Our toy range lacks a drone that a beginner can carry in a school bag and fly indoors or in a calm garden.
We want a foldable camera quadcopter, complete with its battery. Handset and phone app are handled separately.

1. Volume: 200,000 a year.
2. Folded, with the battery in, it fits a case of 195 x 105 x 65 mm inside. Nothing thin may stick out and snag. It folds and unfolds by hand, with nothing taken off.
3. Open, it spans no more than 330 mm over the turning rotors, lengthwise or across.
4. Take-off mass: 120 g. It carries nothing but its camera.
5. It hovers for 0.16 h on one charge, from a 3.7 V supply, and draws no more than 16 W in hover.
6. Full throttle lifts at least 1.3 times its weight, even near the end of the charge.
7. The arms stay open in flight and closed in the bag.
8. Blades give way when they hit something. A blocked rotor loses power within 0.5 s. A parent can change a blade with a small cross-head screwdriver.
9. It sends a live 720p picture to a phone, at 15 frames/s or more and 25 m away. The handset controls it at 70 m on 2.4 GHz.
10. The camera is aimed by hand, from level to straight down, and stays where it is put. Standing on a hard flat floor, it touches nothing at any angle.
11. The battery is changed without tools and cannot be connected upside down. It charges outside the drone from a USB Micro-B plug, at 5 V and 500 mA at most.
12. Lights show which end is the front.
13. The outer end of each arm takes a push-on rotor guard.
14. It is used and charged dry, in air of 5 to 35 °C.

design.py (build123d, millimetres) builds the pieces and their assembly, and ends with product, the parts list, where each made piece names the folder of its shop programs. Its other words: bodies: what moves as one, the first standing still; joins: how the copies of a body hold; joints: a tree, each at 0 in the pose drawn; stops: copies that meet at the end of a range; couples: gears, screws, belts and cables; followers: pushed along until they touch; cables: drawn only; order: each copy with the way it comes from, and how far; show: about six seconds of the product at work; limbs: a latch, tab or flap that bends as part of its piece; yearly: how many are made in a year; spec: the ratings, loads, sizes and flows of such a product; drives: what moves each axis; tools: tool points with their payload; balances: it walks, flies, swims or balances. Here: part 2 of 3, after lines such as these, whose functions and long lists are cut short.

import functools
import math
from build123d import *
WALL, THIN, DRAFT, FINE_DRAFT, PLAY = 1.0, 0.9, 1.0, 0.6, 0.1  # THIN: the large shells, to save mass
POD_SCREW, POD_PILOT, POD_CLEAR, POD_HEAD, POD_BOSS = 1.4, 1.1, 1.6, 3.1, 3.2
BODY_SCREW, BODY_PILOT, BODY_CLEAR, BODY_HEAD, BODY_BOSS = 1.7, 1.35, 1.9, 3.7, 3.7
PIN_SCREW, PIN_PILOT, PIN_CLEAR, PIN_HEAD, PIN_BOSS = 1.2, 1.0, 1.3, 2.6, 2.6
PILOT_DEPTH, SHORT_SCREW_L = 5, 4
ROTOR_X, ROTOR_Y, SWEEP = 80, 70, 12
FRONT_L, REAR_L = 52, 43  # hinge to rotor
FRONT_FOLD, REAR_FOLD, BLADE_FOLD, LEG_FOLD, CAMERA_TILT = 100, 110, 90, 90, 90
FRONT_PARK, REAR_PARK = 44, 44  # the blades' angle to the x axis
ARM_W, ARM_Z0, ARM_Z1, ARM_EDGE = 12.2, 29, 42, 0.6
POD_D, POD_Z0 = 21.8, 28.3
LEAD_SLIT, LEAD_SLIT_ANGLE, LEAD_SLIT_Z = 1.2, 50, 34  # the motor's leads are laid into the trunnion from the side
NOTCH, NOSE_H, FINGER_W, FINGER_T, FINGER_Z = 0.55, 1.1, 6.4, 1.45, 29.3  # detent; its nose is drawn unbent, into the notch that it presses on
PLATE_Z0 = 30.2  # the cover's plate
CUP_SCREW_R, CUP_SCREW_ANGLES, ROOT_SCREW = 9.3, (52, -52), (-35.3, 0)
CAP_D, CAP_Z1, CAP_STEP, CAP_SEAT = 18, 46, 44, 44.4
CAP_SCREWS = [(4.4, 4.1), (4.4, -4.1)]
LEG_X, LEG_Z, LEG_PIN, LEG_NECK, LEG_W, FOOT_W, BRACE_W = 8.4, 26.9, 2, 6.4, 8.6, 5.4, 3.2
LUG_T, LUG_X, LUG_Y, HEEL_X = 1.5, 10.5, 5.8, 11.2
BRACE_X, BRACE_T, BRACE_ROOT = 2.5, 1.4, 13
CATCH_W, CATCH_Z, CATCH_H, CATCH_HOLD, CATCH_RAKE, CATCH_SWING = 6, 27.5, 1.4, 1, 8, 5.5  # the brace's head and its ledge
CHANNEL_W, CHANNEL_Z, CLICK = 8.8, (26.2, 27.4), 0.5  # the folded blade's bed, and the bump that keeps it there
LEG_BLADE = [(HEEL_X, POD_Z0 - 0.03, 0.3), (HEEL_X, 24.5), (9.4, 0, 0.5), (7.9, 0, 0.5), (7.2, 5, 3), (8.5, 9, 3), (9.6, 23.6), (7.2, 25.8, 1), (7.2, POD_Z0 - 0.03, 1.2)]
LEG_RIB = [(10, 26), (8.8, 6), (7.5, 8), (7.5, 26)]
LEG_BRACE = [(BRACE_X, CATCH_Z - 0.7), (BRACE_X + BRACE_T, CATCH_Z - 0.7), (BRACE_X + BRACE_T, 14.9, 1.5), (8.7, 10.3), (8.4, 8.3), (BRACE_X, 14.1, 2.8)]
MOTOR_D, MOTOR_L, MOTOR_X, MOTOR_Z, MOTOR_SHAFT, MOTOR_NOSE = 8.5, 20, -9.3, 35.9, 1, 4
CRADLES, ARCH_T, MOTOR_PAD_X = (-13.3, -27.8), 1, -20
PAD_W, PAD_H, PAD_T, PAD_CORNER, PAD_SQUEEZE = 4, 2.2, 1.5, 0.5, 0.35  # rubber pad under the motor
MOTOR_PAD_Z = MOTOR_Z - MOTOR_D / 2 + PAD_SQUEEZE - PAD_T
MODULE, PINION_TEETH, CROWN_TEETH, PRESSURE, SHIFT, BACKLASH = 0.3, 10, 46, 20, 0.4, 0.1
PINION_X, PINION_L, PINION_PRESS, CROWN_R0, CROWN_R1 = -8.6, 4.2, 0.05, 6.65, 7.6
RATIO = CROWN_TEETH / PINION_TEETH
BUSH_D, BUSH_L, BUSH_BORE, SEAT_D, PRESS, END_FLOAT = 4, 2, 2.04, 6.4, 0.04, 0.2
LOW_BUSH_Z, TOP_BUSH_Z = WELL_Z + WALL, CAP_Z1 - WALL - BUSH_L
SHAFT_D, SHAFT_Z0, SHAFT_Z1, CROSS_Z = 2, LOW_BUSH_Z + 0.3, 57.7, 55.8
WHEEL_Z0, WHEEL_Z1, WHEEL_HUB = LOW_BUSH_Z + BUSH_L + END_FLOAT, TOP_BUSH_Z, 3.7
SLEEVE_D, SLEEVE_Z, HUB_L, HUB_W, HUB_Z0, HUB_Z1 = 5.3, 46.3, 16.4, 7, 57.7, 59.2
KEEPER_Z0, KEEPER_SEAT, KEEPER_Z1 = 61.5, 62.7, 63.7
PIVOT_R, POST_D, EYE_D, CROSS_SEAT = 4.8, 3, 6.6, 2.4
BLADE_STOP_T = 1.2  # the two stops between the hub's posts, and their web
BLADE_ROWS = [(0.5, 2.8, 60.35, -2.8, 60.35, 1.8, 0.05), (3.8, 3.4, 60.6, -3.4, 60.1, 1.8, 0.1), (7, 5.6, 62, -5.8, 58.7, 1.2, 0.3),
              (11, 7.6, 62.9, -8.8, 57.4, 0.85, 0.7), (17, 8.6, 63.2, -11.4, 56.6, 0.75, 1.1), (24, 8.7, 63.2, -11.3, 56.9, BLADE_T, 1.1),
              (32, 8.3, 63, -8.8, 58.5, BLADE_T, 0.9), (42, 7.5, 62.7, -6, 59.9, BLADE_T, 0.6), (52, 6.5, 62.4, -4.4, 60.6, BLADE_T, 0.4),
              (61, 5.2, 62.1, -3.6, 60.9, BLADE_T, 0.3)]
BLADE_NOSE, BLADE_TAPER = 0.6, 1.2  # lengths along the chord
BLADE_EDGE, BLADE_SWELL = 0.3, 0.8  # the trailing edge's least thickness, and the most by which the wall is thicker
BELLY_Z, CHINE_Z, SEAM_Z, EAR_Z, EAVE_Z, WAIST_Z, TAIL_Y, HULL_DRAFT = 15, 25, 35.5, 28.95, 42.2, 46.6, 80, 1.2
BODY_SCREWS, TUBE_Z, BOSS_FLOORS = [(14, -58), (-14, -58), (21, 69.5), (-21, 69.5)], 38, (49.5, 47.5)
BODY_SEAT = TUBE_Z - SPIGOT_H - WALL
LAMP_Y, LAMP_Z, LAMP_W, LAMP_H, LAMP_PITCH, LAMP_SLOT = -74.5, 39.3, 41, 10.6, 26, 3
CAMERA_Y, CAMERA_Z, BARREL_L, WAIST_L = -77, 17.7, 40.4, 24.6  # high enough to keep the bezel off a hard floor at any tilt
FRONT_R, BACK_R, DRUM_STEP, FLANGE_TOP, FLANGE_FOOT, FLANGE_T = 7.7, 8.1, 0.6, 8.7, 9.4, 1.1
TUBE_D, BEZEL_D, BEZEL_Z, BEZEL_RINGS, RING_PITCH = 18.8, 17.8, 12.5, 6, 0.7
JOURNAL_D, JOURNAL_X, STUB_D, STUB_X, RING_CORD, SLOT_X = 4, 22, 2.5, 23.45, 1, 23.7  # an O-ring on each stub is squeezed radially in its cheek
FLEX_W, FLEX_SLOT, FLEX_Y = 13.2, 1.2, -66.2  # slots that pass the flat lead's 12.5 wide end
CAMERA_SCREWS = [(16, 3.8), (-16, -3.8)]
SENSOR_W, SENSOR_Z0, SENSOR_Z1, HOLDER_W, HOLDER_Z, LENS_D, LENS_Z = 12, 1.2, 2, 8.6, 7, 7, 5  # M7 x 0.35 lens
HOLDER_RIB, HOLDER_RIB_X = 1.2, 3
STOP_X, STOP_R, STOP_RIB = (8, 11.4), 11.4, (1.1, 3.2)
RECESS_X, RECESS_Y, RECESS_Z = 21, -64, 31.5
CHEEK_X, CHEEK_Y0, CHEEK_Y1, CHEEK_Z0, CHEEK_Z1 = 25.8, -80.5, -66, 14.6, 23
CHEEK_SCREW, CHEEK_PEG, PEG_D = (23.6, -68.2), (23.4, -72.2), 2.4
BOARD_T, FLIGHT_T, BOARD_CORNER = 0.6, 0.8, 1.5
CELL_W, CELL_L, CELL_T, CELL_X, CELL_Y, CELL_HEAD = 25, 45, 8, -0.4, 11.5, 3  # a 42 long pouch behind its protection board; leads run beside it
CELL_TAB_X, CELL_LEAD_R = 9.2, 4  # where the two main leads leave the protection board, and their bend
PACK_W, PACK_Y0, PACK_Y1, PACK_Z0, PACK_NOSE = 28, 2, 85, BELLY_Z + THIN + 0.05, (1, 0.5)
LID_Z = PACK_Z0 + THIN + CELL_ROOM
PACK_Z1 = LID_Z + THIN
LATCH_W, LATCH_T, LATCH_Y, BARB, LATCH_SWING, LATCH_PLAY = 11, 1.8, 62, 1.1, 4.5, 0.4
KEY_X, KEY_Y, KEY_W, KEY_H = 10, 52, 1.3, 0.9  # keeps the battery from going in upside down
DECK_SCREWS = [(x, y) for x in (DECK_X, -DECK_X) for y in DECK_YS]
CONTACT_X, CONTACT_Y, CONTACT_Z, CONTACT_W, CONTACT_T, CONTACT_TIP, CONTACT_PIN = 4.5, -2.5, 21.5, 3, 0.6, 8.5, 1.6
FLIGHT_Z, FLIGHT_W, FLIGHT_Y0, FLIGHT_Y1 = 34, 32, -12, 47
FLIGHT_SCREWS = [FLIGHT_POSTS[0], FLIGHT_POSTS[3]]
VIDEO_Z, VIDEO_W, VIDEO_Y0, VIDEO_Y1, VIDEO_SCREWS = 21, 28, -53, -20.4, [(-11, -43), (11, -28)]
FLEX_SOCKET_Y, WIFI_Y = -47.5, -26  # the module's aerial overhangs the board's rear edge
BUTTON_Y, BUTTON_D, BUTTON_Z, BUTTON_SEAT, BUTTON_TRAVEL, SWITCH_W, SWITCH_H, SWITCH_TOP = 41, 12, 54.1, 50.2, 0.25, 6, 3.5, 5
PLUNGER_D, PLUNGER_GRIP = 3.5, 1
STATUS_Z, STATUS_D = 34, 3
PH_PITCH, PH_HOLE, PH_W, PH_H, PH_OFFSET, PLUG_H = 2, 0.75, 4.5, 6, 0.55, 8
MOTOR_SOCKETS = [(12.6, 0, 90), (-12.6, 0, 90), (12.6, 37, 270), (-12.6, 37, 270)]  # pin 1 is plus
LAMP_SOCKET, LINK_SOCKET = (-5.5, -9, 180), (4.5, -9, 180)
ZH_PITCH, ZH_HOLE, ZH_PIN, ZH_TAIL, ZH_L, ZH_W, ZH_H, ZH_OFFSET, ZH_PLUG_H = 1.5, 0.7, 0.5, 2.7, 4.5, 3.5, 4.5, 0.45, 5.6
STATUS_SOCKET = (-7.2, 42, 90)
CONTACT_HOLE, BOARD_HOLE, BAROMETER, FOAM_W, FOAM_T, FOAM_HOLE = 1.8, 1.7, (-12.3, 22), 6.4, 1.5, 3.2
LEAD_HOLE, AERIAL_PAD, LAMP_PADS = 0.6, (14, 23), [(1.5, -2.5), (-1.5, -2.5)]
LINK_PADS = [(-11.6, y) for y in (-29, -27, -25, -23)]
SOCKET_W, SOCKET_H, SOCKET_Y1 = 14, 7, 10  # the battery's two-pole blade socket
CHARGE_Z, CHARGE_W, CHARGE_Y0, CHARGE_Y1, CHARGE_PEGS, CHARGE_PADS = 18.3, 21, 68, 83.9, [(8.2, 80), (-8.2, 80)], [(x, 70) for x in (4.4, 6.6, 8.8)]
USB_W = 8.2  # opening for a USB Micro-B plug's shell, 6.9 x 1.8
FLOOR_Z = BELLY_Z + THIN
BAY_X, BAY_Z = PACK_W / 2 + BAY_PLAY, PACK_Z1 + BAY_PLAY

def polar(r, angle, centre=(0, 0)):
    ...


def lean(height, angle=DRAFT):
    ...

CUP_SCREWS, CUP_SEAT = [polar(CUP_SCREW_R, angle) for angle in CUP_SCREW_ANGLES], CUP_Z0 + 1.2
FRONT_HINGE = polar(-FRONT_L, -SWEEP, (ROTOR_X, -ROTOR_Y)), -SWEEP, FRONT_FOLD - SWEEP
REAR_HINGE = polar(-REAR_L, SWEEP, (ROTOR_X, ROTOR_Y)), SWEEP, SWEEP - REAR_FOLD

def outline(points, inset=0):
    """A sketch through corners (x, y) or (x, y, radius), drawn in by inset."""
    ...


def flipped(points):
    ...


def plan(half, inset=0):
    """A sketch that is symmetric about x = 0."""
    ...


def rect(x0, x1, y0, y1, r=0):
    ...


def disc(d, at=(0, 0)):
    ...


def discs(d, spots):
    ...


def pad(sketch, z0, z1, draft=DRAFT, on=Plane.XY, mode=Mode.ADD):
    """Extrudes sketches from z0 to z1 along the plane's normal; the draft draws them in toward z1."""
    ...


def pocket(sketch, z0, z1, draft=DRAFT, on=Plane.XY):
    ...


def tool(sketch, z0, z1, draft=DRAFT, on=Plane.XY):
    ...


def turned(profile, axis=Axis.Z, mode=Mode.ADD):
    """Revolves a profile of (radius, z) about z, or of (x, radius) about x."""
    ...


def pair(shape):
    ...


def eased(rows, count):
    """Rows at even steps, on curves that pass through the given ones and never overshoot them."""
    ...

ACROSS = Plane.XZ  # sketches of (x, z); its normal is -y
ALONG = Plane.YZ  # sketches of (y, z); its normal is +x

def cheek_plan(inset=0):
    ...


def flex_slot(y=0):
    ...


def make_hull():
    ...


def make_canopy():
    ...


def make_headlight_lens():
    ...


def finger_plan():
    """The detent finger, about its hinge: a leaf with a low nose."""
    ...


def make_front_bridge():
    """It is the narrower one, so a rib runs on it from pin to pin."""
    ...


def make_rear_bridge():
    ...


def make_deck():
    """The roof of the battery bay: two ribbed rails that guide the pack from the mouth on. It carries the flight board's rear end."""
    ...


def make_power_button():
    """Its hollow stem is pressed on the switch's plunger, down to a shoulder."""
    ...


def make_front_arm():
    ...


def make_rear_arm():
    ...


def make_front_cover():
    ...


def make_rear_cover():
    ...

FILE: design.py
def cap_body(inset=0):
    """A drum with a lower step round its inboard side."""
    r = CAP_D / 2 - inset
    drum = turned([(0, ARM_Z1 - inset), (r + 0.08, ARM_Z1 - inset), (r, CAP_Z1 - inset, 0 if inset else 0.5), (0, CAP_Z1 - inset)], mode=Mode.PRIVATE)
    step = disc(POD_D - 1.2 - 2 * inset) & rect(-POD_D, 2.5 - inset, -POD_D, POD_D)
    return drum + tool(step.face(), ARM_Z1 - inset, CAP_STEP - inset, 3)


def make_pod_cap():
    with BuildPart() as cap:
        add(cap_body())
        add(cap_body(WALL), mode=Mode.SUBTRACT)
        pad(discs(POD_HEAD + 2 * WALL, CAP_SCREWS), CAP_Z1 - WALL, CAP_SEAT - WALL)
        pocket(discs(POD_HEAD - 0.1, CAP_SCREWS), CAP_Z1, CAP_SEAT)
        pocket(discs(POD_CLEAR, CAP_SCREWS) + [disc(SEAT_D + 3 * PLAY)], ARM_Z1, CAP_Z1, 0)
    return cap.part


def make_leg():
    """A tapered blade. Open, its heel bears on the arm and the brace's head on the cover's ledge; a pinch on the brace frees it."""
    x0, x1 = BRACE_X, BRACE_X + BRACE_T
    head = [(x0, CATCH_Z - CATCH_H, 0.4), (x1, CATCH_Z - CATCH_H), (x1, CATCH_Z + lean(BRACE_T, CATCH_RAKE)), (x0, CATCH_Z, 0.15)]
    with BuildPart() as leg:
        for way in (1, -1):
            pad(outline(LEG_BLADE), 0, way * LEG_W / 2, FINE_DRAFT, ACROSS)
        shoulder = CHANNEL_Z[0] - 5.5
        add(tool(plan([(FOOT_W / 2, -1), (LEG_W / 2 - 0.05, shoulder), (LEG_NECK / 2, shoulder + 0.6), (LEG_NECK / 2, POD_Z0)]), 0, HEEL_X + 1, 0, ALONG), mode=Mode.INTERSECT)
        pad([outline(LEG_RIB), outline(LEG_BRACE)], -BRACE_W / 2, BRACE_W / 2, 0, ACROSS)
        pad(outline(head), -CATCH_W / 2, CATCH_W / 2, 0, ACROSS)
        pad(disc(LEG_PIN, (LEG_X, LEG_Z)), -LEG_NECK / 2 - LUG_T, LEG_NECK / 2 + LUG_T, 0, ACROSS)
    return leg.part


def make_friction_pad():
    """Self-adhesive nitrile: it presses the motor into its cradles."""
    with BuildPart() as rubber:
        with BuildSketch():
            RectangleRounded(PAD_W, PAD_H, PAD_CORNER)
        extrude(amount=PAD_T)
    return rubber.part


# ---- Rotor drive ----

PITCH_R = MODULE * PINION_TEETH / 2
BASE_R = PITCH_R * math.cos(math.radians(PRESSURE))
TIP_R, ROOT_R = PITCH_R + MODULE * (0.95 + SHIFT), PITCH_R - MODULE * (1.45 - SHIFT)
CROWN_ROOT, CROWN_TIP = MOTOR_Z + TIP_R + 0.45 * MODULE, MOTOR_Z + PITCH_R - MODULE * (1 - SHIFT)  # contact ratio 1.3 to 1.4
CROWN_WEB = CROWN_ROOT + THIN


def half_tooth(r):
    """Half the angle of a pinion tooth at that radius, in radians."""
    involute = lambda a: math.tan(a) - a
    pressure = math.radians(PRESSURE)
    return (math.pi / 2 + 2 * SHIFT * math.tan(pressure)) / PINION_TEETH + involute(pressure) - involute(math.acos(min(BASE_R / r, 1)))


def make_pinion():
    flank = [(r, math.degrees(half_tooth(r))) for r in (BASE_R, (2 * BASE_R + TIP_R) / 3, TIP_R)]
    with BuildPart() as pinion:
        with BuildSketch():
            with BuildLine():
                for k in range(PINION_TEETH):
                    a, step, foot = k * 360 / PINION_TEETH, 360 / PINION_TEETH, flank[0][1]
                    Line(polar(ROOT_R, a - foot), polar(BASE_R, a - foot))
                    ThreePointArc([polar(r, a - h) for r, h in flank])
                    Line(polar(TIP_R, a - flank[2][1]), polar(TIP_R, a + flank[2][1]))
                    ThreePointArc([polar(r, a + h) for r, h in reversed(flank)])
                    Polyline(polar(BASE_R, a + foot), polar(ROOT_R, a + foot), polar(ROOT_R, a + step - foot))
            make_face()
        extrude(amount=PINION_L)
        # the motor's shaft is pressed to the floor of a blind bore
        bore, floor = (MOTOR_SHAFT - PINION_PRESS) / 2, MOTOR_X + MOTOR_NOSE - PINION_X
        turned([(0, 0), (bore + 0.15, 0), (bore, 0.3), (bore, floor), (0, floor)], mode=Mode.SUBTRACT)
    return pinion.part


def crown_tooth(r):
    """The section of a face tooth at that radius: the rack on which the pinion rolls there."""
    roll = r / RATIO
    slope = math.tan(math.acos(BASE_R / roll))
    half = lambda z: roll * (math.pi / PINION_TEETH - half_tooth(roll)) - BACKLASH / 2 + (z - MOTOR_Z - roll) * slope
    return ALONG.offset(r) * plan([(half(z), z) for z in (CROWN_TIP, CROWN_ROOT + 0.1)])


def make_crown_wheel():
    z0, z1, web = WHEEL_Z0, WHEEL_Z1, CROWN_WEB
    bore, hub = (SHAFT_D - PRESS) / 2, WHEEL_HUB / 2
    tooth = Solid.make_loft([crown_tooth(CROWN_R0 + (CROWN_R1 - 0.05 - CROWN_R0) * k / 2).outer_wire() for k in range(3)], ruled=True)
    with BuildPart() as wheel:
        turned([(bore, z0 + 0.3), (bore + 0.15, z0), (hub, z0), (hub + 0.05, CROWN_ROOT), (CROWN_R1, CROWN_ROOT), (CROWN_R1, web), (hub + 0.07, web), (hub, z1), (bore, z1)])
        with PolarLocations(0, CROWN_TEETH, start_angle=180 / CROWN_TEETH):
            add(tooth)
        with BuildSketch(Plane.XY.offset(CROWN_ROOT)):
            with PolarLocations(4.2, 5):
                Circle(1.4)
        extrude(amount=THIN, mode=Mode.SUBTRACT)
        # the most that the gate may leave, on the web between two holes
        pad(disc(0.8, polar(4.2, 36)), web, web + 0.3)
    return wheel.part


def shaft_profile():
    r = SHAFT_D / 2
    return [(0, SHAFT_Z0), (r - 0.2, SHAFT_Z0), (r, SHAFT_Z0 + 0.35), (r, SHAFT_Z1 - 0.35), (r - 0.2, SHAFT_Z1), (0, SHAFT_Z1)]


def make_rotor_shaft():
    with BuildPart() as shaft:
        turned(shaft_profile())
        pocket(disc(PIN_SCREW + 0.05, (0, CROSS_Z)), -SHAFT_D, SHAFT_D, 0, ACROSS)
    return shaft.part


# ---- Propeller ----

def hub_plan():
    return rect(-HUB_L / 2, HUB_L / 2, -HUB_W / 2, HUB_W / 2, HUB_W / 2)


PIVOTS = [(PIVOT_R, 0), (-PIVOT_R, 0)]


def cross_hole():
    """The cross screw's pilot and the flat under its head."""
    return [tool(disc(PIN_PILOT, (0, CROSS_Z)), -SLEEVE_D, SLEEVE_D, 0, ACROSS), tool(disc(PIN_HEAD, (0, CROSS_Z)), -SLEEVE_D, -CROSS_SEAT, 0, ACROSS)]


def make_hub():
    wall = PIVOT_R - EYE_D / 2 - 0.05
    with BuildPart() as hub:
        pad(hub_plan(), HUB_Z1, HUB_Z0, 3)
        pad(disc(SLEEVE_D + 0.1), HUB_Z0, SLEEVE_Z, FINE_DRAFT)
        pad(discs(POST_D, PIVOTS), HUB_Z1, KEEPER_Z0, 0)
        # the blades' stops, on a web that stands back from the gate's remnant on each eye
        x, y = BLADE_STOP_T / 2, HUB_W / 2 - BLADE_STOP_T
        pad(plan([(wall, -HUB_W / 2), (wall, -y), (x, -y), (x, y), (wall, y), (wall, HUB_W / 2)]), HUB_Z1, KEEPER_Z0, 0)
        r = SHAFT_D / 2 + 0.02
        turned([(0, SLEEVE_Z), (r + 0.3, SLEEVE_Z), (r, SLEEVE_Z + 0.3), (r, SHAFT_Z1), (0, SHAFT_Z1)], mode=Mode.SUBTRACT)
        pocket(discs(POD_PILOT, PIVOTS), HUB_Z0, KEEPER_Z0, 0)
        add(cross_hole(), mode=Mode.SUBTRACT)
    return hub.part


def make_keeper():
    with BuildPart() as keeper:
        pad(hub_plan(), KEEPER_Z0, KEEPER_Z1, 3)
        fillet(keeper.faces().sort_by(Axis.Z)[-1].edges(), 0.5)
        pocket(discs(POD_HEAD + 0.9, PIVOTS) + [rect(-2, 2, -2.4, 2.4, 1)], KEEPER_Z1, KEEPER_SEAT, 3)
        pocket(discs(POD_CLEAR, PIVOTS), KEEPER_Z0, KEEPER_SEAT, 0)
    return keeper.part


def blade_section(s, y0, z0, y1, z1, thick, camber):
    """A thin cambered aerofoil: a round nose, an even wall and a taper to the trailing edge, which is fuller at the thick root."""
    chord = y0 - y1
    slant = lambda u: math.hypot(1, (z1 - z0 + 4 * (1 - 2 * u) * camber) / chord)
    at = lambda u, wall: Vector(s, y0 - chord * u, z0 + (z1 - z0) * u + 4 * u * (1 - u) * camber + wall / 2 * slant(u))
    nose, tail, edge = BLADE_NOSE / chord, 1 - BLADE_TAPER / chord, max(BLADE_EDGE, thick - BLADE_SWELL)
    face = lambda side: [Edge.make_bezier(at(0, 0), at(0, side * thick), at(nose, side * thick)),
                         Edge.make_spline([at(u, side * thick) for u in (nose, (nose + tail) / 2, tail)], parameters=[0, 0.5, 1]),
                         Edge.make_line(at(tail, side * thick), at(1, side * edge))]
    return Wire([*face(1), Edge.make_line(at(1, edge), at(1, -edge)), *reversed(face(-1))])


def blade_rows():
    return eased(BLADE_ROWS, 19)


@functools.cache
def make_blade_a():
    """For the rotors that turn anticlockwise, seen from above."""
    with BuildPart() as blade:
        add(Solid.make_loft([blade_section(*row) for row in blade_rows()]))
        pad(disc(EYE_D), HUB_Z1 + PLAY, KEEPER_Z0 - PLAY, 0)
        pocket(disc(POST_D + 2 * PLAY), HUB_Z1, KEEPER_Z0, 0)
    return blade.part


def make_blade_b():
    with BuildPart() as blade:
        add(make_blade_a())
        mirror(about=Plane.XZ, mode=Mode.REPLACE)
    return blade.part


# ---- Camera ----

def barrel(radius, inset=0):
    """A waisted drum about x, whose shoulders and ends slope for draft."""
    a, b, r, big = WAIST_L / 2 + inset, BARREL_L / 2 - inset, radius - inset, radius + DRUM_STEP - inset
    half = [(b, 0), (b, 3.6), (b - 0.15, big, 0.5 if not inset else 0), (a + 0.1, big), (a, r)]
    return turned(half + flipped(half), Axis.X, Mode.PRIVATE)


def journals(side):
    """The upper or lower half of both journals, each with the stub for its O-ring."""
    a, r, stub = BARREL_L / 2 - THIN / 2, JOURNAL_D / 2, STUB_D / 2
    whole = turned([(a, 0), (STUB_X, 0), (STUB_X, stub - 0.25), (STUB_X - 0.3, stub), (JOURNAL_X, stub), (JOURNAL_X, r), (a, r)], Axis.X, Mode.PRIVATE)
    return pair(whole & tool(rect(-30, 30, -15, 15), 0, side * JOURNAL_D, 0))


def lens_tube(inset=0):
    r0, r1, top = TUBE_D / 2 - inset, BEZEL_D / 2 - inset, BEZEL_Z - 1.2 * inset
    return turned([(0, -inset), (r0, -inset), (r1, top, 0.6 if not inset else 0), (0, top)], mode=Mode.PRIVATE)


def camera_flange():
    """The plates on which the two halves meet."""
    a, b = WAIST_L / 2, BARREL_L / 2 - 0.15
    half = [(a, -FLANGE_FOOT), (a, -FLANGE_FOOT - 1), (b, -FLANGE_FOOT - 1, 0.5), (b, FLANGE_TOP + DRUM_STEP, 0.5), (a, FLANGE_TOP + DRUM_STEP), (a, FLANGE_TOP)]
    return plan(half)


def make_camera_front():
    with BuildPart() as front:
        add(barrel(FRONT_R))
        split(bisect_by=Plane.XY)
        pad(camera_flange(), 0, FLANGE_T)
        add([lens_tube(), *journals(1)])
        add([barrel(FRONT_R, WALL), lens_tube(WALL)], mode=Mode.SUBTRACT)
        for r in (LENS_D / 2 + 1 + k * RING_PITCH for k in range(BEZEL_RINGS)):
            turned([(r - 0.24, BEZEL_Z), (r, BEZEL_Z - 0.18), (r + 0.24, BEZEL_Z)], mode=Mode.SUBTRACT)
        # six ribs centre the sensor's holder and carry its board
        w, reach, t = HOLDER_W / 2, BEZEL_D / 2 - 0.3, HOLDER_RIB / 2
        ribs = [rect(w + 0.05, reach, -t, t), *(rect(x - t, x + t, w, reach) for x in (HOLDER_RIB_X, -HOLDER_RIB_X))]
        with PolarLocations(0, 2):
            add([tool(rib, BEZEL_Z - 1, SENSOR_Z1, FINE_DRAFT) & lens_tube(WALL / 2) for rib in ribs])
        turned([(0, BEZEL_Z - 2), (LENS_D / 2 + PLAY, BEZEL_Z - 2), (LENS_D / 2 + PLAY, BEZEL_Z - 0.4), (LENS_D / 2 + 0.5, BEZEL_Z), (0, BEZEL_Z)], mode=Mode.SUBTRACT)
        add(tool(discs(POD_BOSS + 0.3, CAMERA_SCREWS), BACK_R, 0) & barrel(FRONT_R, WALL / 2))
        pocket(discs(POD_PILOT, CAMERA_SCREWS), 0, PILOT_DEPTH, 0)
    return front.part


def make_camera_back():
    with BuildPart() as back:
        add(barrel(BACK_R))
        split(bisect_by=Plane.XY, keep=Keep.BOTTOM)
        add(journals(-1))
        pad([camera_flange(), disc(TUBE_D)], 0, -FLANGE_T)
        # stop lugs for the level and the plumb setting
        add(pair(tool(rect(*STOP_X, BACK_R, STOP_R), -STOP_RIB[0], 0, 0)))
        add(pair(tool(rect(*STOP_X, -STOP_RIB[1] - 1.8, -STOP_RIB[1]), -BACK_R + 1.5, -STOP_R, FINE_DRAFT)))
        add(barrel(BACK_R, THIN), mode=Mode.SUBTRACT)
        pocket(flex_slot(), -BACK_R - 1, -BACK_R + 2, 0)
        # ribs behind the sensor, and screw wells
        ribs = tool([rect(-4, 4, y - 0.6, y + 0.6) for y in (4.5, -4.5)], -BACK_R, SENSOR_Z0, FINE_DRAFT)
        add((ribs + tool(discs(POD_HEAD + 2.4, CAMERA_SCREWS), -BACK_R - 1, 0)) & barrel(BACK_R, THIN / 2))
        pocket(discs(POD_HEAD + 0.4, CAMERA_SCREWS), -BACK_R - 1, -WALL)
        pocket(discs(POD_CLEAR, CAMERA_SCREWS), -WALL, 0, 0)
    return back.part


def cheek_slot():
    """The bearing of the journal and of its O-ring, open upward."""
    y, z, r = CAMERA_Y, CAMERA_Z, JOURNAL_D / 2 + 0.05
    seat = outline([(y - r - 0.2, CHEEK_Z1), (y - r, z), (y - r, z - r, r), (y + r, z - r, r), (y + r, z), (y + r + 0.2, CHEEK_Z1)])
    return tool(seat, RECESS_X - 1, SLOT_X, 0, ALONG)


def cheek_coring(grow=0):
    return tool(disc(2.3 + 2 * grow, ((RECESS_X + CHEEK_X) / 2, CHEEK_SCREW[1])), CHEEK_Z0 - 1, CHEEK_Z1 - PILOT_DEPTH - 0.8 + grow)


@functools.cache
def make_right_cheek():
    with BuildPart() as cheek:
        pad(cheek_plan(), CHEEK_Z1, CHEEK_Z0, FINE_DRAFT)
        fillet(cheek.faces().sort_by(Axis.Z)[0].edges(), 0.6)
        (x, y), r = CHEEK_PEG, PEG_D / 2 + 0.03
        pocket(rect(x - r, x + r, y - r - 0.2, y + r + 0.4, 0.9), CHEEK_Z1, CHEEK_Z0 + WALL, FINE_DRAFT)
        add([cheek_slot(), cheek_coring()], mode=Mode.SUBTRACT)
        pocket(disc(POD_PILOT, CHEEK_SCREW), CHEEK_Z1, CHEEK_Z1 - PILOT_DEPTH + 0.4, 0)
    return cheek.part


def make_left_cheek():
    with BuildPart() as cheek:
        add(make_right_cheek())
        mirror(about=Plane.YZ, mode=Mode.REPLACE)
    return cheek.part


# ---- Battery ----

TONGUE_Z, BULKHEAD_Y = PACK_Z1 - LATCH_T, CELL_Y + CELL_L + 0.8
BARB_Y = TAIL_Y - THIN - lean(SEAM_Z - BAY_Z, HULL_DRAFT) - LATCH_PLAY


def pack_plan(inset=0):
    return plan([(PACK_W / 2, PACK_Y0, 2), (PACK_W / 2, PACK_Y1, 3)], inset)


def pack_nose(z, way):
    """The lead-in across the pack's front edge, at its floor or its lid."""
    run, rise = PACK_NOSE
    return tool(outline([(PACK_Y0 - 0.2, z), (PACK_Y0 + run, z), (PACK_Y0 - 0.2, z + way * rise)]), -PACK_W, PACK_W, 0, ALONG)


def tray_notches():
    """Two for the contact blades, one under the latch and one for the charging socket."""
    slots = [tool(rect(x - 1.2, x + 1.2, PACK_Y0 - 1, PACK_Y0 + 2), LID_Z, CONTACT_Z - 2) for x, _ in CONTACTS]
    ends = ((LATCH_W / 2 + 0.6, TONGUE_Z - 2.2), (USB_W / 2 + 0.1, CHARGE_Z + BOARD_T - 0.5))
    return slots + [tool(rect(-w, w, PACK_Y1 - 2, PACK_Y1 + 1), LID_Z, z) for w, z in ends]

def make_battery_tray():
    floor = PACK_Z0 + THIN
    with BuildPart() as tray:
        pad(pack_plan(), LID_Z, PACK_Z0, FINE_DRAFT)
        pocket(pack_plan(THIN + 0.02), LID_Z, floor, FINE_DRAFT)
        add([*tray_notches(), pack_nose(PACK_Z0, 1)], mode=Mode.SUBTRACT)
        # a wall before the cell; behind it, two on which the latch's root is welded; a ledge and two pegs for the charge board
        pad(rect(-SOCKET_W / 2, SOCKET_W / 2, SOCKET_Y1, CELL_Y - 0.3), floor, floor + SOCKET_H, FINE_DRAFT)
        pad([rect(-LATCH_W / 2 + 1, LATCH_W / 2 - 1, y, y + 1.1) for y in (BULKHEAD_Y, LATCH_Y - 1.1)], floor, TONGUE_Z, FINE_DRAFT)
        pad([rect(-3, 3, CHARGE_Y0, CHARGE_Y0 + 1.2), *discs(POD_BOSS, CHARGE_PEGS)], floor, CHARGE_Z)
        pad(discs(BOARD_HOLE - PLAY, CHARGE_PEGS), CHARGE_Z, CHARGE_Z + BOARD_T - PLAY, 0)
    return tray.part


def make_battery_lid():
    w, inner = LATCH_W / 2, PACK_W / 2 - THIN - PLAY
    with BuildPart() as lid:
        pad(pack_plan(), LID_Z, PACK_Z1)
        add(pack_nose(PACK_Z1, -1), mode=Mode.SUBTRACT)
        # ribs that locate it in the tray
        add(pair(tool(rect(inner - 1, inner, LATCH_Y, CHARGE_Y0 + 6), LID_Z, LID_Z - 1.2)))
        add(pair(tool(rect(9, 11, PACK_Y0 + THIN + PLAY, PACK_Y0 + THIN + PLAY + 1), LID_Z, LID_Z - 1.2)))
        pad(discs(2.4, CHARGE_PEGS), LID_Z, CHARGE_Z + BOARD_T)  # they hold the charge board down
        pad(rect(KEY_X - KEY_W / 2, KEY_X + KEY_W / 2, KEY_Y, KEY_Y + 8), PACK_Z1, PACK_Z1 + KEY_H)
        # latch tongue on a thick cross bar, with a ramped barb and a thumb pad
        pad([rect(-inner, inner, BULKHEAD_Y, LATCH_Y), rect(-w, w, LATCH_Y, PACK_Y1)], LID_Z, TONGUE_Z, 0)
        pocket([rect(s * w, s * (w + 1), LATCH_Y, PACK_Y1 + 1, 0.4) for s in (1, -1)], LID_Z, PACK_Z1, 0)
        pad(outline([(BARB_Y - 3.4, PACK_Z1), (BARB_Y, PACK_Z1), (BARB_Y, PACK_Z1 + BARB), (BARB_Y - 0.5, PACK_Z1 + BARB)]), -w + 1, w - 1, 0, ALONG)
        pad([rect(-w + 0.5, w - 0.5, y - 0.5, y + 0.5) for y in (PACK_Y1 - 3, PACK_Y1 - 1)], PACK_Z1, PACK_Z1 + 0.7, 10)
    return lid.part


def contact_outline():
    """An angle of flat strip, as (y, z): a foot for the hull's ribs, a blade with a pointed lead-in, a leg, and a pin for the board."""
    y, z, w, p = CONTACT_Y, CONTACT_Z, CONTACT_W / 2, CONTACT_PIN / 2
    return [(y - w, FLOOR_Z + 1.2, 0.8), (y + w, FLOOR_Z + 1.2, 0.8), (y + w, z - w, 0.3), (CONTACT_TIP - 1.2, z - w, 1),
            (CONTACT_TIP, z - 0.7, 0.4), (CONTACT_TIP, z + 0.7, 0.4), (CONTACT_TIP - 1.2, z + w, 1), (y + w, z + w, 1),
            (y + w, FLIGHT_Z, 0.3), (y + p, FLIGHT_Z, 0.1), (y + p, FLIGHT_Z + 2, 0.4), (y - p, FLIGHT_Z + 2, 0.4), (y - p, FLIGHT_Z, 0.1), (y - w, FLIGHT_Z, 0.3)]


def make_contact_blade():
    with BuildPart() as blade:
        pad(outline(contact_outline()), 0, CONTACT_T, 0)
    return blade.part


# ---- Circuit boards, bare ----

def socket_pins(place, ways, pitch=PH_PITCH):
    x, y, angle = place
    return [polar((k - (ways - 1) / 2) * pitch, angle, (x, y)) for k in range(ways)]


def bare_board(x0, x1, y0, y1, holes, thick=BOARD_T):
    with BuildPart() as board:
        with BuildSketch():
            with Locations(((x0 + x1) / 2, (y0 + y1) / 2)):
                RectangleRounded(x1 - x0, y1 - y0, BOARD_CORNER)
            for d, spots in holes:
                with Locations(*spots):
                    Circle(d / 2, mode=Mode.SUBTRACT)
        extrude(amount=thick)
    return board.part


CONTACTS = [(CONTACT_X, CONTACT_Y), (-CONTACT_X, CONTACT_Y)]
TWO_WAY_SOCKETS = [*MOTOR_SOCKETS, LAMP_SOCKET]
STATUS_PINS = socket_pins(STATUS_SOCKET, 2, ZH_PITCH)


def make_flight_board():
    pins = [pin for place in TWO_WAY_SOCKETS for pin in socket_pins(place, 2)] + socket_pins(LINK_SOCKET, 4)
    holes = [(BOARD_HOLE, FLIGHT_SCREWS), (CONTACT_HOLE, CONTACTS), (PH_HOLE, pins), (ZH_HOLE, STATUS_PINS), (LEAD_HOLE, [AERIAL_PAD])]
    return bare_board(-FLIGHT_W / 2, FLIGHT_W / 2, FLIGHT_Y0, FLIGHT_Y1, holes, FLIGHT_T)


def make_video_board():
    return bare_board(-VIDEO_W / 2, VIDEO_W / 2, VIDEO_Y0, VIDEO_Y1, [(BOARD_HOLE, VIDEO_SCREWS), (LEAD_HOLE, LINK_PADS)])


def make_headlight_board():
    return bare_board(-LAMP_W / 2, LAMP_W / 2, -LAMP_H / 2, LAMP_H / 2, [(LEAD_HOLE, LAMP_PADS)])


def make_charge_board():
    return bare_board(-CHARGE_W / 2, CHARGE_W / 2, CHARGE_Y0, CHARGE_Y1, [(BOARD_HOLE, CHARGE_PEGS), (LEAD_HOLE, CHARGE_PADS)])


def make_foam_pad():
    """Open-cell foam over the barometer, against light and the rotors' wash."""
    with BuildPart() as foam:
        with BuildSketch():
            RectangleRounded(FOAM_W, FOAM_W, PAD_CORNER)
        extrude(amount=FOAM_T)
    return foam.part


def make_foam_collar():
    with BuildPart() as foam:
        add(make_foam_pad())
        Hole(FOAM_HOLE / 2)
    return foam.part


# ---- Bought parts ----

def tapping_screw(d, length):
    with BuildPart() as screw:
        turned([(0, -length), (0.1 * d, -length), (d / 2, 0.8 * d - length), (d / 2, 0), (0.95 * d, 0), (0.95 * d, 0.48 * d), (0.66 * d, 0.83 * d), (0, 0.83 * d)])
        for w, l in ((0.13, 0.5), (0.5, 0.13)):
            pocket(rect(-w * d, w * d, -l * d, l * d), 0.83 * d, 0.35 * d, 0)
    return screw.part


def make_pod_screw():
    return tapping_screw(POD_SCREW, 5)


def make_short_screw():
    return tapping_screw(POD_SCREW, SHORT_SCREW_L)


def make_body_screw():
    return tapping_screw(BODY_SCREW, 7)


def make_cross_screw():
    return tapping_screw(PIN_SCREW, 5)


def make_cup_screw():
    return tapping_screw(PIN_SCREW, 6)


def make_bush():
    with BuildPart() as bush:
        Cylinder(BUSH_D / 2, BUSH_L, align=(Align.CENTER, Align.CENTER, Align.MIN))
        Hole(BUSH_BORE / 2)
    return bush.part


def make_motor():
    """The can of a coreless motor; its front face is z = 0."""
    r = MOTOR_D / 2
    with BuildPart() as motor:
        turned([(0, -MOTOR_L), (r, -MOTOR_L, 0.3), (r, 0, 0.4), (1.2, 0), (1.2, 0.5), (MOTOR_SHAFT / 2 + 0.02, 0.5), (MOTOR_SHAFT / 2 + 0.02, 2 - MOTOR_L), (0, 2 - MOTOR_L)])
    return motor.part


def make_motor_shaft():
    with BuildPart() as shaft:
        pad(disc(MOTOR_SHAFT), 2.05 - MOTOR_L, MOTOR_NOSE, 0)
    return shaft.part


def make_friction_ring():
    with BuildPart() as ring:
        Torus((STUB_D + RING_CORD) / 2, RING_CORD / 2)
    return ring.part


def make_camera_socket():
    """A 24-way flip-lock socket for the camera's flat lead, 0.5 pitch; its mouth faces -y."""
    with BuildPart() as socket:
        pad(rect(-7.55, 7.55, -4.4, 1.2), 0, 2, 0)
        pocket(rect(-6.3, 6.3, -4.4, -1), 0.7, 1.05, 0)
    return socket.part


def make_camera_module():
    with BuildPart() as module:
        pad(rect(-SENSOR_W / 2, SENSOR_W / 2, -SENSOR_W / 2, SENSOR_W / 2, 2), SENSOR_Z0, SENSOR_Z1, 0)
        pad(rect(-HOLDER_W / 2, HOLDER_W / 2, -HOLDER_W / 2, HOLDER_W / 2, 0.5), SENSOR_Z1, HOLDER_Z, 0)
        pocket(disc(LENS_D), LENS_Z - 1.5, HOLDER_Z, 0)
    return module.part


def make_camera_lens():
    r, top = LENS_D / 2, BEZEL_Z - 0.5
    with BuildPart() as lens:
        turned([(0, LENS_Z - 0.5), (r, LENS_Z - 0.5), (r, top), (r - 0.4, top), (1.6, top - 1), (1.1, top - 0.5, 1.5), (0, top - 0.4)])
    return lens.part


def make_cell():
    """The pouch, and before it the protection board in its tape."""
    with BuildPart() as cell:
        pad(rect(-CELL_W / 2, CELL_W / 2, CELL_HEAD, CELL_L, 1), 0, CELL_T, 0)
        fillet(cell.edges().group_by(Axis.Z)[0] + cell.edges().group_by(Axis.Z)[-1], 0.8)
        pad(rect(-CELL_W / 2 + 2, CELL_W / 2 - 2, 0, CELL_HEAD + 1, 0.5), 1, CELL_T - 1, 0)
    return cell.part


def make_battery_socket():
    """Each way has a funnel."""
    floor = PACK_Z0 + THIN
    with BuildPart() as socket:
        pad(rect(-SOCKET_W / 2, SOCKET_W / 2, PACK_Y0 + THIN + 2 * PLAY, SOCKET_Y1), floor, floor + SOCKET_H, 0)
        slots = [Pos(x, 0) * plan([(1.5, PACK_Y0 + THIN), (CONTACT_T / 2, PACK_Y0 + 3), (CONTACT_T / 2, CONTACT_TIP + 0.5)]) for x, _ in CONTACTS]
        pocket(slots, CONTACT_Z - CONTACT_W / 2 - 0.3, CONTACT_Z + CONTACT_W / 2 + 0.3, 0)
    return socket.part


def ph_plan(ways, inset=0):
    """JST PH: the body, with the pin row on the x axis."""
    half = (ways - 1) * PH_PITCH / 2 + 1.95 - inset
    return rect(-half, half, -PH_OFFSET - PH_W / 2 + inset, -PH_OFFSET + PH_W / 2 - inset)


def ph_key():
    return rect(-0.5, 0.5, 0, PH_W / 2 - PH_OFFSET)


def ph_socket(ways):
    with BuildPart() as socket:
        pad(ph_plan(ways), 0, PH_H, 0)
        pocket([ph_plan(ways, 0.5), ph_key()], 1.5, PH_H, 0)
        pad(discs(0.6, socket_pins((0, 0, 0), ways)), 0, -3.4, 0)
    return socket.part


def ph_plug(ways):
    with BuildPart() as plug:
        pad([ph_plan(ways, 0.5 - PRESS / 2), ph_key()], 1.5, PH_H, 0)
        pad(ph_plan(ways), PH_H, PLUG_H, 0)
        pocket(discs(1.2, socket_pins((0, 0, 0), ways)), PLUG_H, PLUG_H - 1, 0)
    return plug.part


def make_socket():
    return ph_socket(2)


def make_plug():
    return ph_plug(2)


def make_link_socket():
    return ph_socket(4)


def make_link_plug():
    return ph_plug(4)


def zh_plan(inset=0):
    """JST ZH, two ways: the body, with the pin row on the x axis."""
    return rect(-ZH_L / 2 + inset, ZH_L / 2 - inset, -ZH_OFFSET - ZH_W / 2 + inset, -ZH_OFFSET + ZH_W / 2 - inset)


def zh_key():
    return rect(-0.5, 0.5, 0, ZH_W / 2 - ZH_OFFSET)


def make_status_socket():
    with BuildPart() as socket:
        pad(zh_plan(), 0, ZH_H, 0)
        pocket([zh_plan(0.5), zh_key()], 1.5, ZH_H, 0)
        pad(discs(ZH_PIN, socket_pins((0, 0, 0), 2, ZH_PITCH)), 0, -ZH_TAIL, 0)
    return socket.part


def make_status_plug():
    with BuildPart() as plug:
        pad([zh_plan(0.5 - PRESS / 2), zh_key()], 1.5, ZH_H, 0)
        pad(zh_plan(), ZH_H, ZH_PLUG_H, 0)
        pocket(discs(1, socket_pins((0, 0, 0), 2, ZH_PITCH)), ZH_PLUG_H, ZH_PLUG_H - 1, 0)
    return plug.part


def make_switch():
    with BuildPart() as switch:
        pad(rect(-SWITCH_W / 2, SWITCH_W / 2, -SWITCH_W / 2, SWITCH_W / 2, 0.3), 0, SWITCH_H, 0)
        pocket(disc(3.6), SWITCH_H, 2 - BUTTON_TRAVEL, 0)
    return switch.part


def make_switch_plunger():
    with BuildPart() as plunger:
        pad(disc(PLUNGER_D), 2, SWITCH_TOP, 0)
    return plunger.part


def make_status_lamp():
    with BuildPart() as lamp:
        turned([(0, 0), (1.9, 0), (1.9, 1), (STATUS_D / 2, 1), (STATUS_D / 2, 5.16, 1.45), (0, 5.16)])
        pad(rect(-1.5, 1.5, -0.25, 0.25), 0, -4, 0)
    return lamp.part


# ---- Where the copies stand ----

# Limbs 1 to 4; right and left as seen from the front. Name, side, end
LIMBS = [("front right", 1, -1), ("front left", -1, -1), ("rear right", 1, 1), ("rear left", -1, 1)]
sided = lambda side, angle: angle if side > 0 else 180 - angle
ARMS = [Pos(side * ROTOR_X, end * ROTOR_Y) * Rot(0, 0, sided(side, end * SWEEP)) for _, side, end in LIMBS]
HUBS = [Pos(side * ROTOR_X, end * ROTOR_Y) * Rot(0, 0, side * (FRONT_PARK if end < 0 else -REAR_PARK)) for _, side, end in LIMBS]
SENSES = [-side * end for _, side, end in LIMBS]  # 1: anticlockwise from above
BLADES = [[hub * Rot(0, 0, turn) * Pos(PIVOT_R, 0) for turn in (0, 180)] for hub in HUBS]
MOTORS = [at * Pos(MOTOR_X, 0, MOTOR_Z) * Rot(0, 90, 0) for at in ARMS]
MOTOR_HANDS = {hand: [at for at, sense in zip(MOTORS, SENSES) if sense == hand] for hand in (1, -1)}  # 1: anticlockwise, seen on the shaft
CAMERA = Pos(0, CAMERA_Y, CAMERA_Z) * Rot(90, 0, 0)
UPWARD, ON_BOARD = Rot(180, 0, 0), FLIGHT_Z + FLIGHT_T
RING_X = JOURNAL_X + RING_CORD / 2
on_board = lambda place: Pos(place[0], place[1], ON_BOARD) * Rot(0, 0, place[2])

if __name__ == "__main__":
    front_arm, rear_arm, front_cover, rear_cover, cap, leg = make_front_arm(), make_rear_arm(), make_front_cover(), make_rear_cover(), make_pod_cap(), make_leg()
    motor, motor_shaft, pinion, wheel, shaft, bush = make_motor(), make_motor_shaft(), make_pinion(), make_crown_wheel(), make_rotor_shaft(), make_bush()
    hub, keeper, blade_a, blade_b = make_hub(), make_keeper(), make_blade_a(), make_blade_b()
    pod_screw, body_screw, cross_screw, cup_screw, short_screw = make_pod_screw(), make_body_screw(), make_cross_screw(), make_cup_screw(), make_short_screw()
    friction_pad, ring, contact, socket, plug = make_friction_pad(), make_friction_ring(), make_contact_blade(), make_socket(), make_plug()
    assembly = Compound(children=[
        Location() * make_hull(),  # Hull-1
        Location() * make_canopy(),  # Canopy-1
        Location() * make_headlight_lens(),  # Headlight lens-1
        Location() * make_front_bridge(),  # Front bridge-1
        Location() * make_rear_bridge(),  # Rear bridge-1
        Location() * make_deck(),  # Deck-1
        Pos(0, BUTTON_Y) * make_power_button(),  # Power button-1
        *[at * front_arm for at in ARMS[:2]],  # Front arm
        *[at * rear_arm for at in ARMS[2:]],  # Rear arm
        *[at * front_cover for at in ARMS[:2]],  # Front cover
        *[at * rear_cover for at in ARMS[2:]],  # Rear cover
        *[at * cap for at in ARMS],  # Pod cap
        *[at * leg for at in ARMS],  # Leg
        *[at * Pos(MOTOR_PAD_X, 0, MOTOR_PAD_Z) * Rot(0, 0, 90) * friction_pad for at in ARMS],  # Friction pad
        *[at * motor for at in MOTOR_HANDS[-1]],  # Motor
        *[at * motor_shaft for at in MOTOR_HANDS[-1]],  # Motor shaft
        *[at * motor for at in MOTOR_HANDS[1]],  # Reverse motor
        *[at * motor_shaft for at in MOTOR_HANDS[1]],  # Reverse motor shaft
        *[at * Pos(0, 0, PINION_X - MOTOR_X) * pinion for at in MOTORS],  # Pinion
        *[at * wheel for at in ARMS],  # Crown wheel
        *[at * shaft for at in HUBS],  # Rotor shaft
        *[at * Pos(0, 0, z) * bush for at in ARMS for z in (LOW_BUSH_Z, TOP_BUSH_Z)],  # Bush
        *[at * hub for at in HUBS],  # Hub
        *[at * keeper for at in HUBS],  # Keeper
        *[at * blade_a for both, sense in zip(BLADES, SENSES) if sense > 0 for at in both],  # Blade A
        *[at * blade_b for both, sense in zip(BLADES, SENSES) if sense < 0 for at in both],  # Blade B
        CAMERA * make_camera_front(),  # Camera front-1
        CAMERA * make_camera_back(),  # Camera back-1
        CAMERA * make_camera_module(),  # Camera module-1
        CAMERA * make_camera_lens(),  # Camera lens-1
        *[CAMERA * Pos(side * RING_X, 0) * Rot(0, 90, 0) * ring for side in (1, -1)],  # Friction ring
        Location() * make_right_cheek(),  # Right cheek-1
        Location() * make_left_cheek(),  # Left cheek-1
        Location() * make_battery_tray(),  # Battery tray-1
        Location() * make_battery_lid(),  # Battery lid-1
        Pos(CELL_X, CELL_Y, PACK_Z0 + THIN) * make_cell(),  # Cell-1
        Location() * make_battery_socket(),  # Battery socket-1
        Pos(0, 0, CHARGE_Z) * make_charge_board(),  # Charge board-1
        *[ALONG.offset(x - CONTACT_T / 2).location * contact for x, _ in CONTACTS],  # Contact blade
        Pos(0, 0, FLIGHT_Z) * make_flight_board(),  # Flight board-1
        Pos(0, 0, VIDEO_Z) * make_video_board(),  # Video board-1
        Pos(0, FLEX_SOCKET_Y, VIDEO_Z + BOARD_T) * make_camera_socket(),  # Camera socket-1
        Pos(0, LAMP_Y + BOARD_T, LAMP_Z) * Rot(90, 0, 0) * make_headlight_board(),  # Headlight board-1
        Pos(*BAROMETER, ON_BOARD) * make_foam_collar(),  # Foam collar-1
        Pos(*BAROMETER, ON_BOARD + FOAM_T) * make_foam_pad(),  # Foam pad-1
        *[on_board(place) * socket for place in TWO_WAY_SOCKETS],  # Socket
        *[on_board(place) * plug for place in TWO_WAY_SOCKETS],  # Plug
        on_board(LINK_SOCKET) * make_link_socket(),  # Link socket-1
        on_board(LINK_SOCKET) * make_link_plug(),  # Link plug-1
        on_board(STATUS_SOCKET) * make_status_socket(),  # Status socket-1
        on_board(STATUS_SOCKET) * make_status_plug(),  # Status plug-1
        Pos(0, BUTTON_Y, ON_BOARD) * make_switch(),  # Switch-1
        Pos(0, BUTTON_Y, ON_BOARD) * make_switch_plunger(),  # Switch plunger-1
        Pos(0, TAIL_Y - 2.05, STATUS_Z) * Rot(-90, 0, 0) * make_status_lamp(),  # Status lamp-1
        *[at * Pos(*spot, CAP_SEAT) * short_screw for at in ARMS for spot in CAP_SCREWS],  # Cap screw
        *[at * Pos(*ROOT_SCREW, PLATE_Z0) * UPWARD * short_screw for at in ARMS],  # Cover screw
        *[at * Pos(*spot, CUP_SEAT) * UPWARD * cup_screw for at in ARMS for spot in CUP_SCREWS],  # Cup screw
        *[at * Pos(0, 0, KEEPER_SEAT) * pod_screw for both in BLADES for at in both],  # Blade screw
        *[at * Pos(0, CROSS_SEAT, CROSS_Z) * Rot(-90, 0, 0) * cross_screw for at in HUBS],  # Cross screw
        *[CAMERA * Pos(*spot, -WALL) * UPWARD * short_screw for spot in CAMERA_SCREWS],  # Camera screw
        *[Pos(*spot, CHEEK_Z1 + THIN) * pod_screw for spot in (CHEEK_SCREW, *flipped([CHEEK_SCREW]))],  # Cheek screw
        *[Pos(*spot, BAY_Z + WALL) * short_screw for spot in DECK_SCREWS],  # Deck screw
        *[Pos(*spot, z) * short_screw for spots, z in ((VIDEO_SCREWS, VIDEO_Z + BOARD_T), (FLIGHT_SCREWS, ON_BOARD)) for spot in spots],  # Board screw
        *[Pos(*spot, BODY_SEAT) * UPWARD * body_screw for spot in BODY_SCREWS],  # Body screw
    ])


# ---- The product ----

UP, DOWN, FORE, AFT = [0, 0, 1], [0, 0, -1], [0, -1, 0], [0, 1, 0]


def point(place, x=0, y=0, z=0):
    return list((place * Pos(x, y, z)).position)


def way(place, x=0, y=0, z=0):
    return list((place * Pos(x, y, z)).position - place.position)


def copies(name, first, last):
    return [f"{name}-{k}" for k in range(first, last + 1)]


def put(what, source=None, travel=30, **more):
    step = {"put": [what] if isinstance(what, str) else what}
    return {**step, "from": source, "travel": travel, **more} if source else step


def lead(d, colour, *runs):
    """A cable through runs of (body, points); at each point it heads from the last to the next."""
    spots = [(body, Vector(*p)) for body, points in runs for p in points]
    heading = lambda k: ((spots[min(k + 1, len(spots) - 1)][1] - spots[k][1]) if k == 0 else (spots[k][1] - spots[k - 1][1]) if k == len(spots) - 1
                         else (spots[k + 1][1] - spots[k][1]).normalized() + (spots[k][1] - spots[k - 1][1]).normalized()).normalized()
    return {"d": d, "finish": f"{colour} plastic", "through": [[body, list(p), list(heading(k))] for k, (body, p) in enumerate(spots)]}


def into_plug(pin, height=PLUG_H):
    return [(*pin, ON_BOARD + height + 1.2), (*pin, ON_BOARD + height - 1)]


bodies, joins, joints, stops, couples, drives, limbs, followers, cables, limb_steps, propeller_steps = {"frame": ["Hull-1"]}, [], [], [], [], [], [], [], [], [], []
for k, (name, side, end) in enumerate(LIMBS):
    n, at, sense = k + 1, ARMS[k], SENSES[k]
    kind, length, fold = ("Front", FRONT_L, FRONT_FOLD) if end < 0 else ("Rear", REAR_L, REAR_FOLD)
    shell, lid, holder = f"{kind} arm-{k % 2 + 1}", f"{kind} cover-{k % 2 + 1}", f"{kind} bridge-1"
    both = lambda piece: copies(piece, 2 * n - 1, 2 * n)
    (low_bush, top_bush), motor_pad, leg = both("Bush"), f"Friction pad-{n}", f"Leg-{n}"
    motor, motor_shaft = (f"{'Reverse motor' if sense > 0 else 'Motor'}{part}-{k // 2 + 1}" for part in ("", " shaft"))
    blades = copies("Blade A" if sense > 0 else "Blade B", k // 2 * 2 + 1, k // 2 * 2 + 2)
    cap_screws, cover_screws, blade_screws = both("Cap screw"), [f"Cover screw-{n}", *both("Cup screw")], both("Blade screw")
    arm_name, rotor, spindle, foot, detent, catch = (f"{name} {part}" for part in ("arm", "rotor", "motor", "leg", "detent", "catch"))
    bodies |= {arm_name: [shell, lid, f"Pod cap-{n}", motor, motor_pad, low_bush, top_bush, *cap_screws, *cover_screws],
               rotor: [f"Rotor shaft-{n}", f"Crown wheel-{n}", f"Hub-{n}", f"Keeper-{n}", f"Cross screw-{n}", *blade_screws],
               spindle: [motor_shaft, f"Pinion-{n}"], foot: [leg]}
    joins += [[low_bush, lid, "press"], [top_bush, shell, "press"], [f"Pinion-{n}", motor_shaft, "press"], [f"Crown wheel-{n}", f"Rotor shaft-{n}", "press"], [motor_pad, lid, "glue"]]
    # a leg folds inward once its brace is pinched toward the blade
    leg_hinge = {"at": point(at, LEG_X, 0, LEG_Z), "axis": way(at, y=1)}
    limbs += [{"name": catch, "of": leg, "box": [[BRACE_X - 1, -CATCH_W, BRACE_ROOT], [LEG_X - 2, CATCH_W, POD_Z0]],
               "at": point(at, BRACE_X + BRACE_T + 0.5, 0, BRACE_ROOT), "axis": way(at, y=1), "range": [0, CATCH_SWING]}]
    joints += [{"name": arm_name, "type": "hinge", "on": "frame", "moves": arm_name, "at": point(at, -length, 0, SEAM_Z), "axis": [0, 0, sense], "range": [0, fold], "holds_by": [detent, shell]},
               {"name": rotor, "type": "hinge", "on": arm_name, "moves": rotor, "at": point(at, z=CROWN_WEB), "axis": [0, 0, sense]},
               {"name": spindle, "type": "hinge", "on": arm_name, "moves": spindle, "at": point(MOTORS[k]), "axis": way(at, x=sense)},
               {"name": foot, "type": "hinge", "on": arm_name, "moves": foot, **leg_hinge, "range": [0, LEG_FOLD], "after": {catch: CATCH_SWING}, "holds_by": [catch, lid], "lifted": True}]
    stops += [{"joint": arm_name, "at": angle, "between": [shell, "Hull-1"]} for angle in (0, fold)]
    stops += [{"joint": foot, "at": 0, "between": [leg, shell]}, {"joint": foot, "at": LEG_FOLD, "between": [leg, lid]}]
    couples += [{"follows": spindle, "drive": rotor, "ratio": RATIO, "between": [f"Pinion-{n}", f"Crown wheel-{n}"]}]
    # At the motor 1.0 mN m lasting and 1.28 at the controller's limit of 2 A, through 46:10 at 87 %. A rotor hovers at 5,550 rpm and 3.1 mN m;
    # full throttle gives 6,850 rpm on a half-spent cell and 7,150 on a full one, or 1.5 and 1.65 times the weight with leads (142 g).
    drives += [{"joint": rotor, "by": [motor, motor_shaft], "rated": 0.004, "peak": 0.0051, "speed": 6850 * 6}]
    for i, blade in enumerate(blades):
        swing = f"{name} blade {i + 1}"
        bodies[swing] = [blade]
        joints += [{"name": swing, "type": "hinge", "on": rotor, "moves": swing, "at": point(BLADES[k][i], z=HUB_Z1 + 1), "axis": UP, "range": [-BLADE_FOLD, BLADE_FOLD]}]
        stops += [{"joint": swing, "at": angle, "between": [blade, f"Hub-{n}"]} for angle in (-BLADE_FOLD, BLADE_FOLD)]

    spot, *ends = FRONT_HINGE if end < 0 else REAR_HINGE
    finger = Pos(side * spot[0], spot[1]) * Rot(0, 0, sided(side, sum(ends) / 2 + 180))
    x, y, _ = point(finger, ARM_W / 2 + 0.9)
    box = (finger * finger_plan()).bounding_box()
    limbs += [{"name": detent, "of": holder, "box": [[box.min.X - 0.2, box.min.Y - 0.2, FINGER_Z - 0.5], [box.max.X + 0.2, box.max.Y + 0.2, EAVE_Z - 0.1]],
               "at": [x, y, EAVE_Z - 0.1], "axis": way(finger, y=-1), "range": [0, 4]}]
    followers += [{"joint": detent, "between": [detent, shell], "toward": -1}]

    # motor leads, with their plug on: past the root screw, through the slit into the trunnion, out through the socket's slot and up to the board
    hx, hy, _ = point(at, -length)
    for v, colour, pin in zip((1, -1), ("white", "black") if sense > 0 else ("red", "blue"), socket_pins(MOTOR_SOCKETS[k], 2)):
        slit = lambda r, z: (*polar(r, LEAD_SLIT_ANGLE, (-length, 0)), z)
        in_arm = [(MOTOR_X - MOTOR_L, 2, MOTOR_Z + v), (ROOT_SCREW[0], 2.9, 34.3 + v / 2), (-length + 5, 3.3, 33 + v / 2), slit(3.1, 32.6 + v / 2), slit(0.6 - v / 2, 30 + v / 4)]
        dy = 0.5 * v * side
        run = [(hx - side * 9, hy + dy, 25.5), (side * 16.5, -51 + dy, 28 + v / 2), (side * 15, -40, 33 + v / 2), (side * 14, -14, 44 + v / 2)] if end < 0 else \
              [(hx - side * 9, hy + dy, 25.5), (side * 22, 55 + dy, 31 + v / 2), (side * 16.5, 48 + dy, 41 + v / 2)]
        over = (pin[0], pin[1] + end * 2.6, ON_BOARD + PLUG_H + 4.4 + (pin[1] - MOTOR_SOCKETS[k][1]) * -end * 0.5)
        cables += [lead(0.8, colour, (arm_name, [point(at, *p) for p in in_arm]),
                        ("frame", [(hx - side * 0.3, hy + dy, 26.8), (hx - side * 2.6, hy + dy, 24.5), *run, over, *into_plug(pin)]))]

    limb_steps += [
        {"group": spindle, "steps": [put([motor, motor_shaft]), put(f"Pinion-{n}", way(at, x=1), 6)]},
        {"group": f"{name} shaft", "steps": [put(f"Rotor shaft-{n}"), put(f"Crown wheel-{n}", DOWN, 12)]},
        {"group": f"{name} cover", "steps": [put(lid), put(low_bush, UP, 4), put(motor_pad, UP, 8),
                                             put(leg, UP, turn={**leg_hinge, "angle": -LEG_FOLD}, path=[[0, 0, 2.6], way(at, x=14)])]},
        {"group": arm_name, "steps": [put(shell), put(top_bush, DOWN, 20), put(f"@{name} shaft", DOWN, 34), put(f"@{spindle}", DOWN, 16),
                                      put(f"@{name} cover", DOWN, 14), put(cover_screws, DOWN, 12), put(f"Pod cap-{n}", UP, 18), put(cap_screws, UP, 10)]},
        put(f"@{arm_name}", UP, 50)]
    propeller_steps += [{"group": f"{name} propeller", "steps": [put(f"Hub-{n}"), put(blades, UP, 8), put(f"Keeper-{n}", UP, 4), put(blade_screws, UP, 8)]},
                        put(f"@{name} propeller", UP, 14), put(f"Cross screw-{n}", way(HUBS[k], y=1), 8)]

# headlight, status lamp, video link, camera, aerial and cell
CORES = ("red", "black", "yellow", "white")
for colour, pin, (x, z) in zip(CORES, socket_pins(LAMP_SOCKET, 2), LAMP_PADS):
    run = [(x, y, LAMP_Z + z) for y in (LAMP_Y + BOARD_T / 2, LAMP_Y + 5)] + [(x - 2, -45, 38), (pin[0], -22, 43), (pin[0], pin[1] - 3, 46.2)]
    cables += [lead(0.6, colour, ("frame", run + into_plug(pin)))]
for colour, pin, x in zip(CORES, STATUS_PINS, (1.2, -1.2)):
    run = [(x, y, STATUS_Z) for y in (TAIL_Y - 5.9, TAIL_Y - 10)] + [(x - 3, 58, 39), (x - 6.5, 50, 44.5 + x / 2), (pin[0], pin[1] + 2.6, 46.4 + x / 2)]
    cables += [lead(0.6, colour, ("frame", run + into_plug(pin, ZH_PLUG_H)))]
for colour, pin, (x, y) in zip(CORES, socket_pins(LINK_SOCKET, 4), LINK_PADS):
    run = [(x, y, VIDEO_Z + BOARD_T / 2), (x, y, VIDEO_Z + 5), (x + 6, y + 2, 36), (pin[0], pin[1] - 6, 44), (pin[0], pin[1] - 2.8, 46.2)]
    cables += [lead(0.6, colour, ("frame", run + into_plug(pin)))]
# the camera's flat lead, 6 wide: out of the barrel's back, in a loop up through the hull's slot, and into its socket
run = [(FLEX_Y + 0.4, RECESS_Z - 8), (FLEX_Y, RECESS_Z - 1), (FLEX_Y, RECESS_Z + 1.5), (FLEX_Y + 3, RECESS_Z + 4), (FLEX_Y + 7, RECESS_Z - 1),
       (FLEX_SOCKET_Y - 7.5, VIDEO_Z + 2.2), (FLEX_SOCKET_Y - 5, VIDEO_Z + BOARD_T + 0.87), (FLEX_SOCKET_Y - 1, VIDEO_Z + BOARD_T + 0.87)]
cables += [lead(0.2, "orange", ("camera", [point(CAMERA, z=z) for z in (SENSOR_Z0, -BACK_R + 2, -BACK_R - 0.5)]), ("frame", [(0, y, z) for y, z in run]))]
x, y = AERIAL_PAD  # a quarter-wave wire, free at its far end

cables += [lead(0.6, "grey", ("frame", [(x, y, FLIGHT_Z + FLIGHT_T / 2), (x, y, FLIGHT_Z + 7), (x - 4, y - 2, 48), (x - 20, y - 2, 51)]))]
for colour, side in zip(CORES, (1, -1)):
    x = CELL_TAB_X - CELL_LEAD_R
    bend = math.degrees(math.acos((SOCKET_W / 2 - x) / CELL_LEAD_R))
    run = [polar(CELL_LEAD_R, -bend * k / 4, (x, CELL_Y)) for k in range(5)]
    cables += [lead(1.3, colour, ("battery", [(side * u, v, CONTACT_Z) for u, v in run]))]
# plus, minus and thermistor: from the end of the protection board, one over the other along the channel beside the pouch
for k, (colour, (x, y)) in enumerate(zip(CORES, CHARGE_PADS)):
    edge, channel, z = CELL_X + CELL_W / 2 - 2, CELL_X + CELL_W / 2 + 0.45, CONTACT_Z - k
    run = [(*polar(channel - edge, a, (edge, CELL_Y + CELL_HEAD + 0.5)), z) for a in range(-90, 1, 30)] + [(channel, v, z) for v in (CELL_Y + 6, BULKHEAD_Y - 3, BULKHEAD_Y)]
    cables += [lead(0.6, colour, ("battery", run + [(x + 0.5, y - 5, 22.6 - k / 4), (x, y - 1.4, 22), (x, y, CHARGE_Z + 1.6), (x, y, CHARGE_Z + BOARD_T / 2)]))]

bodies |= {"camera": ["Camera front-1", "Camera back-1", "Camera module-1", "Camera lens-1", *copies("Camera screw", 1, 2), *copies("Friction ring", 1, 2)],
           "battery": ["Battery tray-1", "Battery lid-1", "Cell-1", "Battery socket-1", "Charge board-1"], "button": ["Power button-1", "Switch plunger-1"]}
sockets, plugs = [*copies("Socket", 1, 5), "Link socket-1", "Status socket-1"], [*copies("Plug", 1, 5), "Link plug-1", "Status plug-1"]
joins += [[part, "Flight board-1", "solder"] for part in (*sockets, "Switch-1", *copies("Contact blade", 1, 2))] + [[a, b, "press"] for a, b in zip(plugs, sockets)]
# Foam and cell are stuck with tape, and the lid is welded ultrasonically on a bead that isn't drawn
joins += [["Foam collar-1", "Flight board-1", "glue"], ["Foam pad-1", "Foam collar-1", "glue"], ["Status lamp-1", "Hull-1", "glue"], ["Battery lid-1", "Battery tray-1", "weld"],
          ["Cell-1", "Battery tray-1", "glue"], ["Battery socket-1", "Battery tray-1", "glue"], ["Camera socket-1", "Video board-1", "solder"], ["Power button-1", "Switch plunger-1", "press"]]
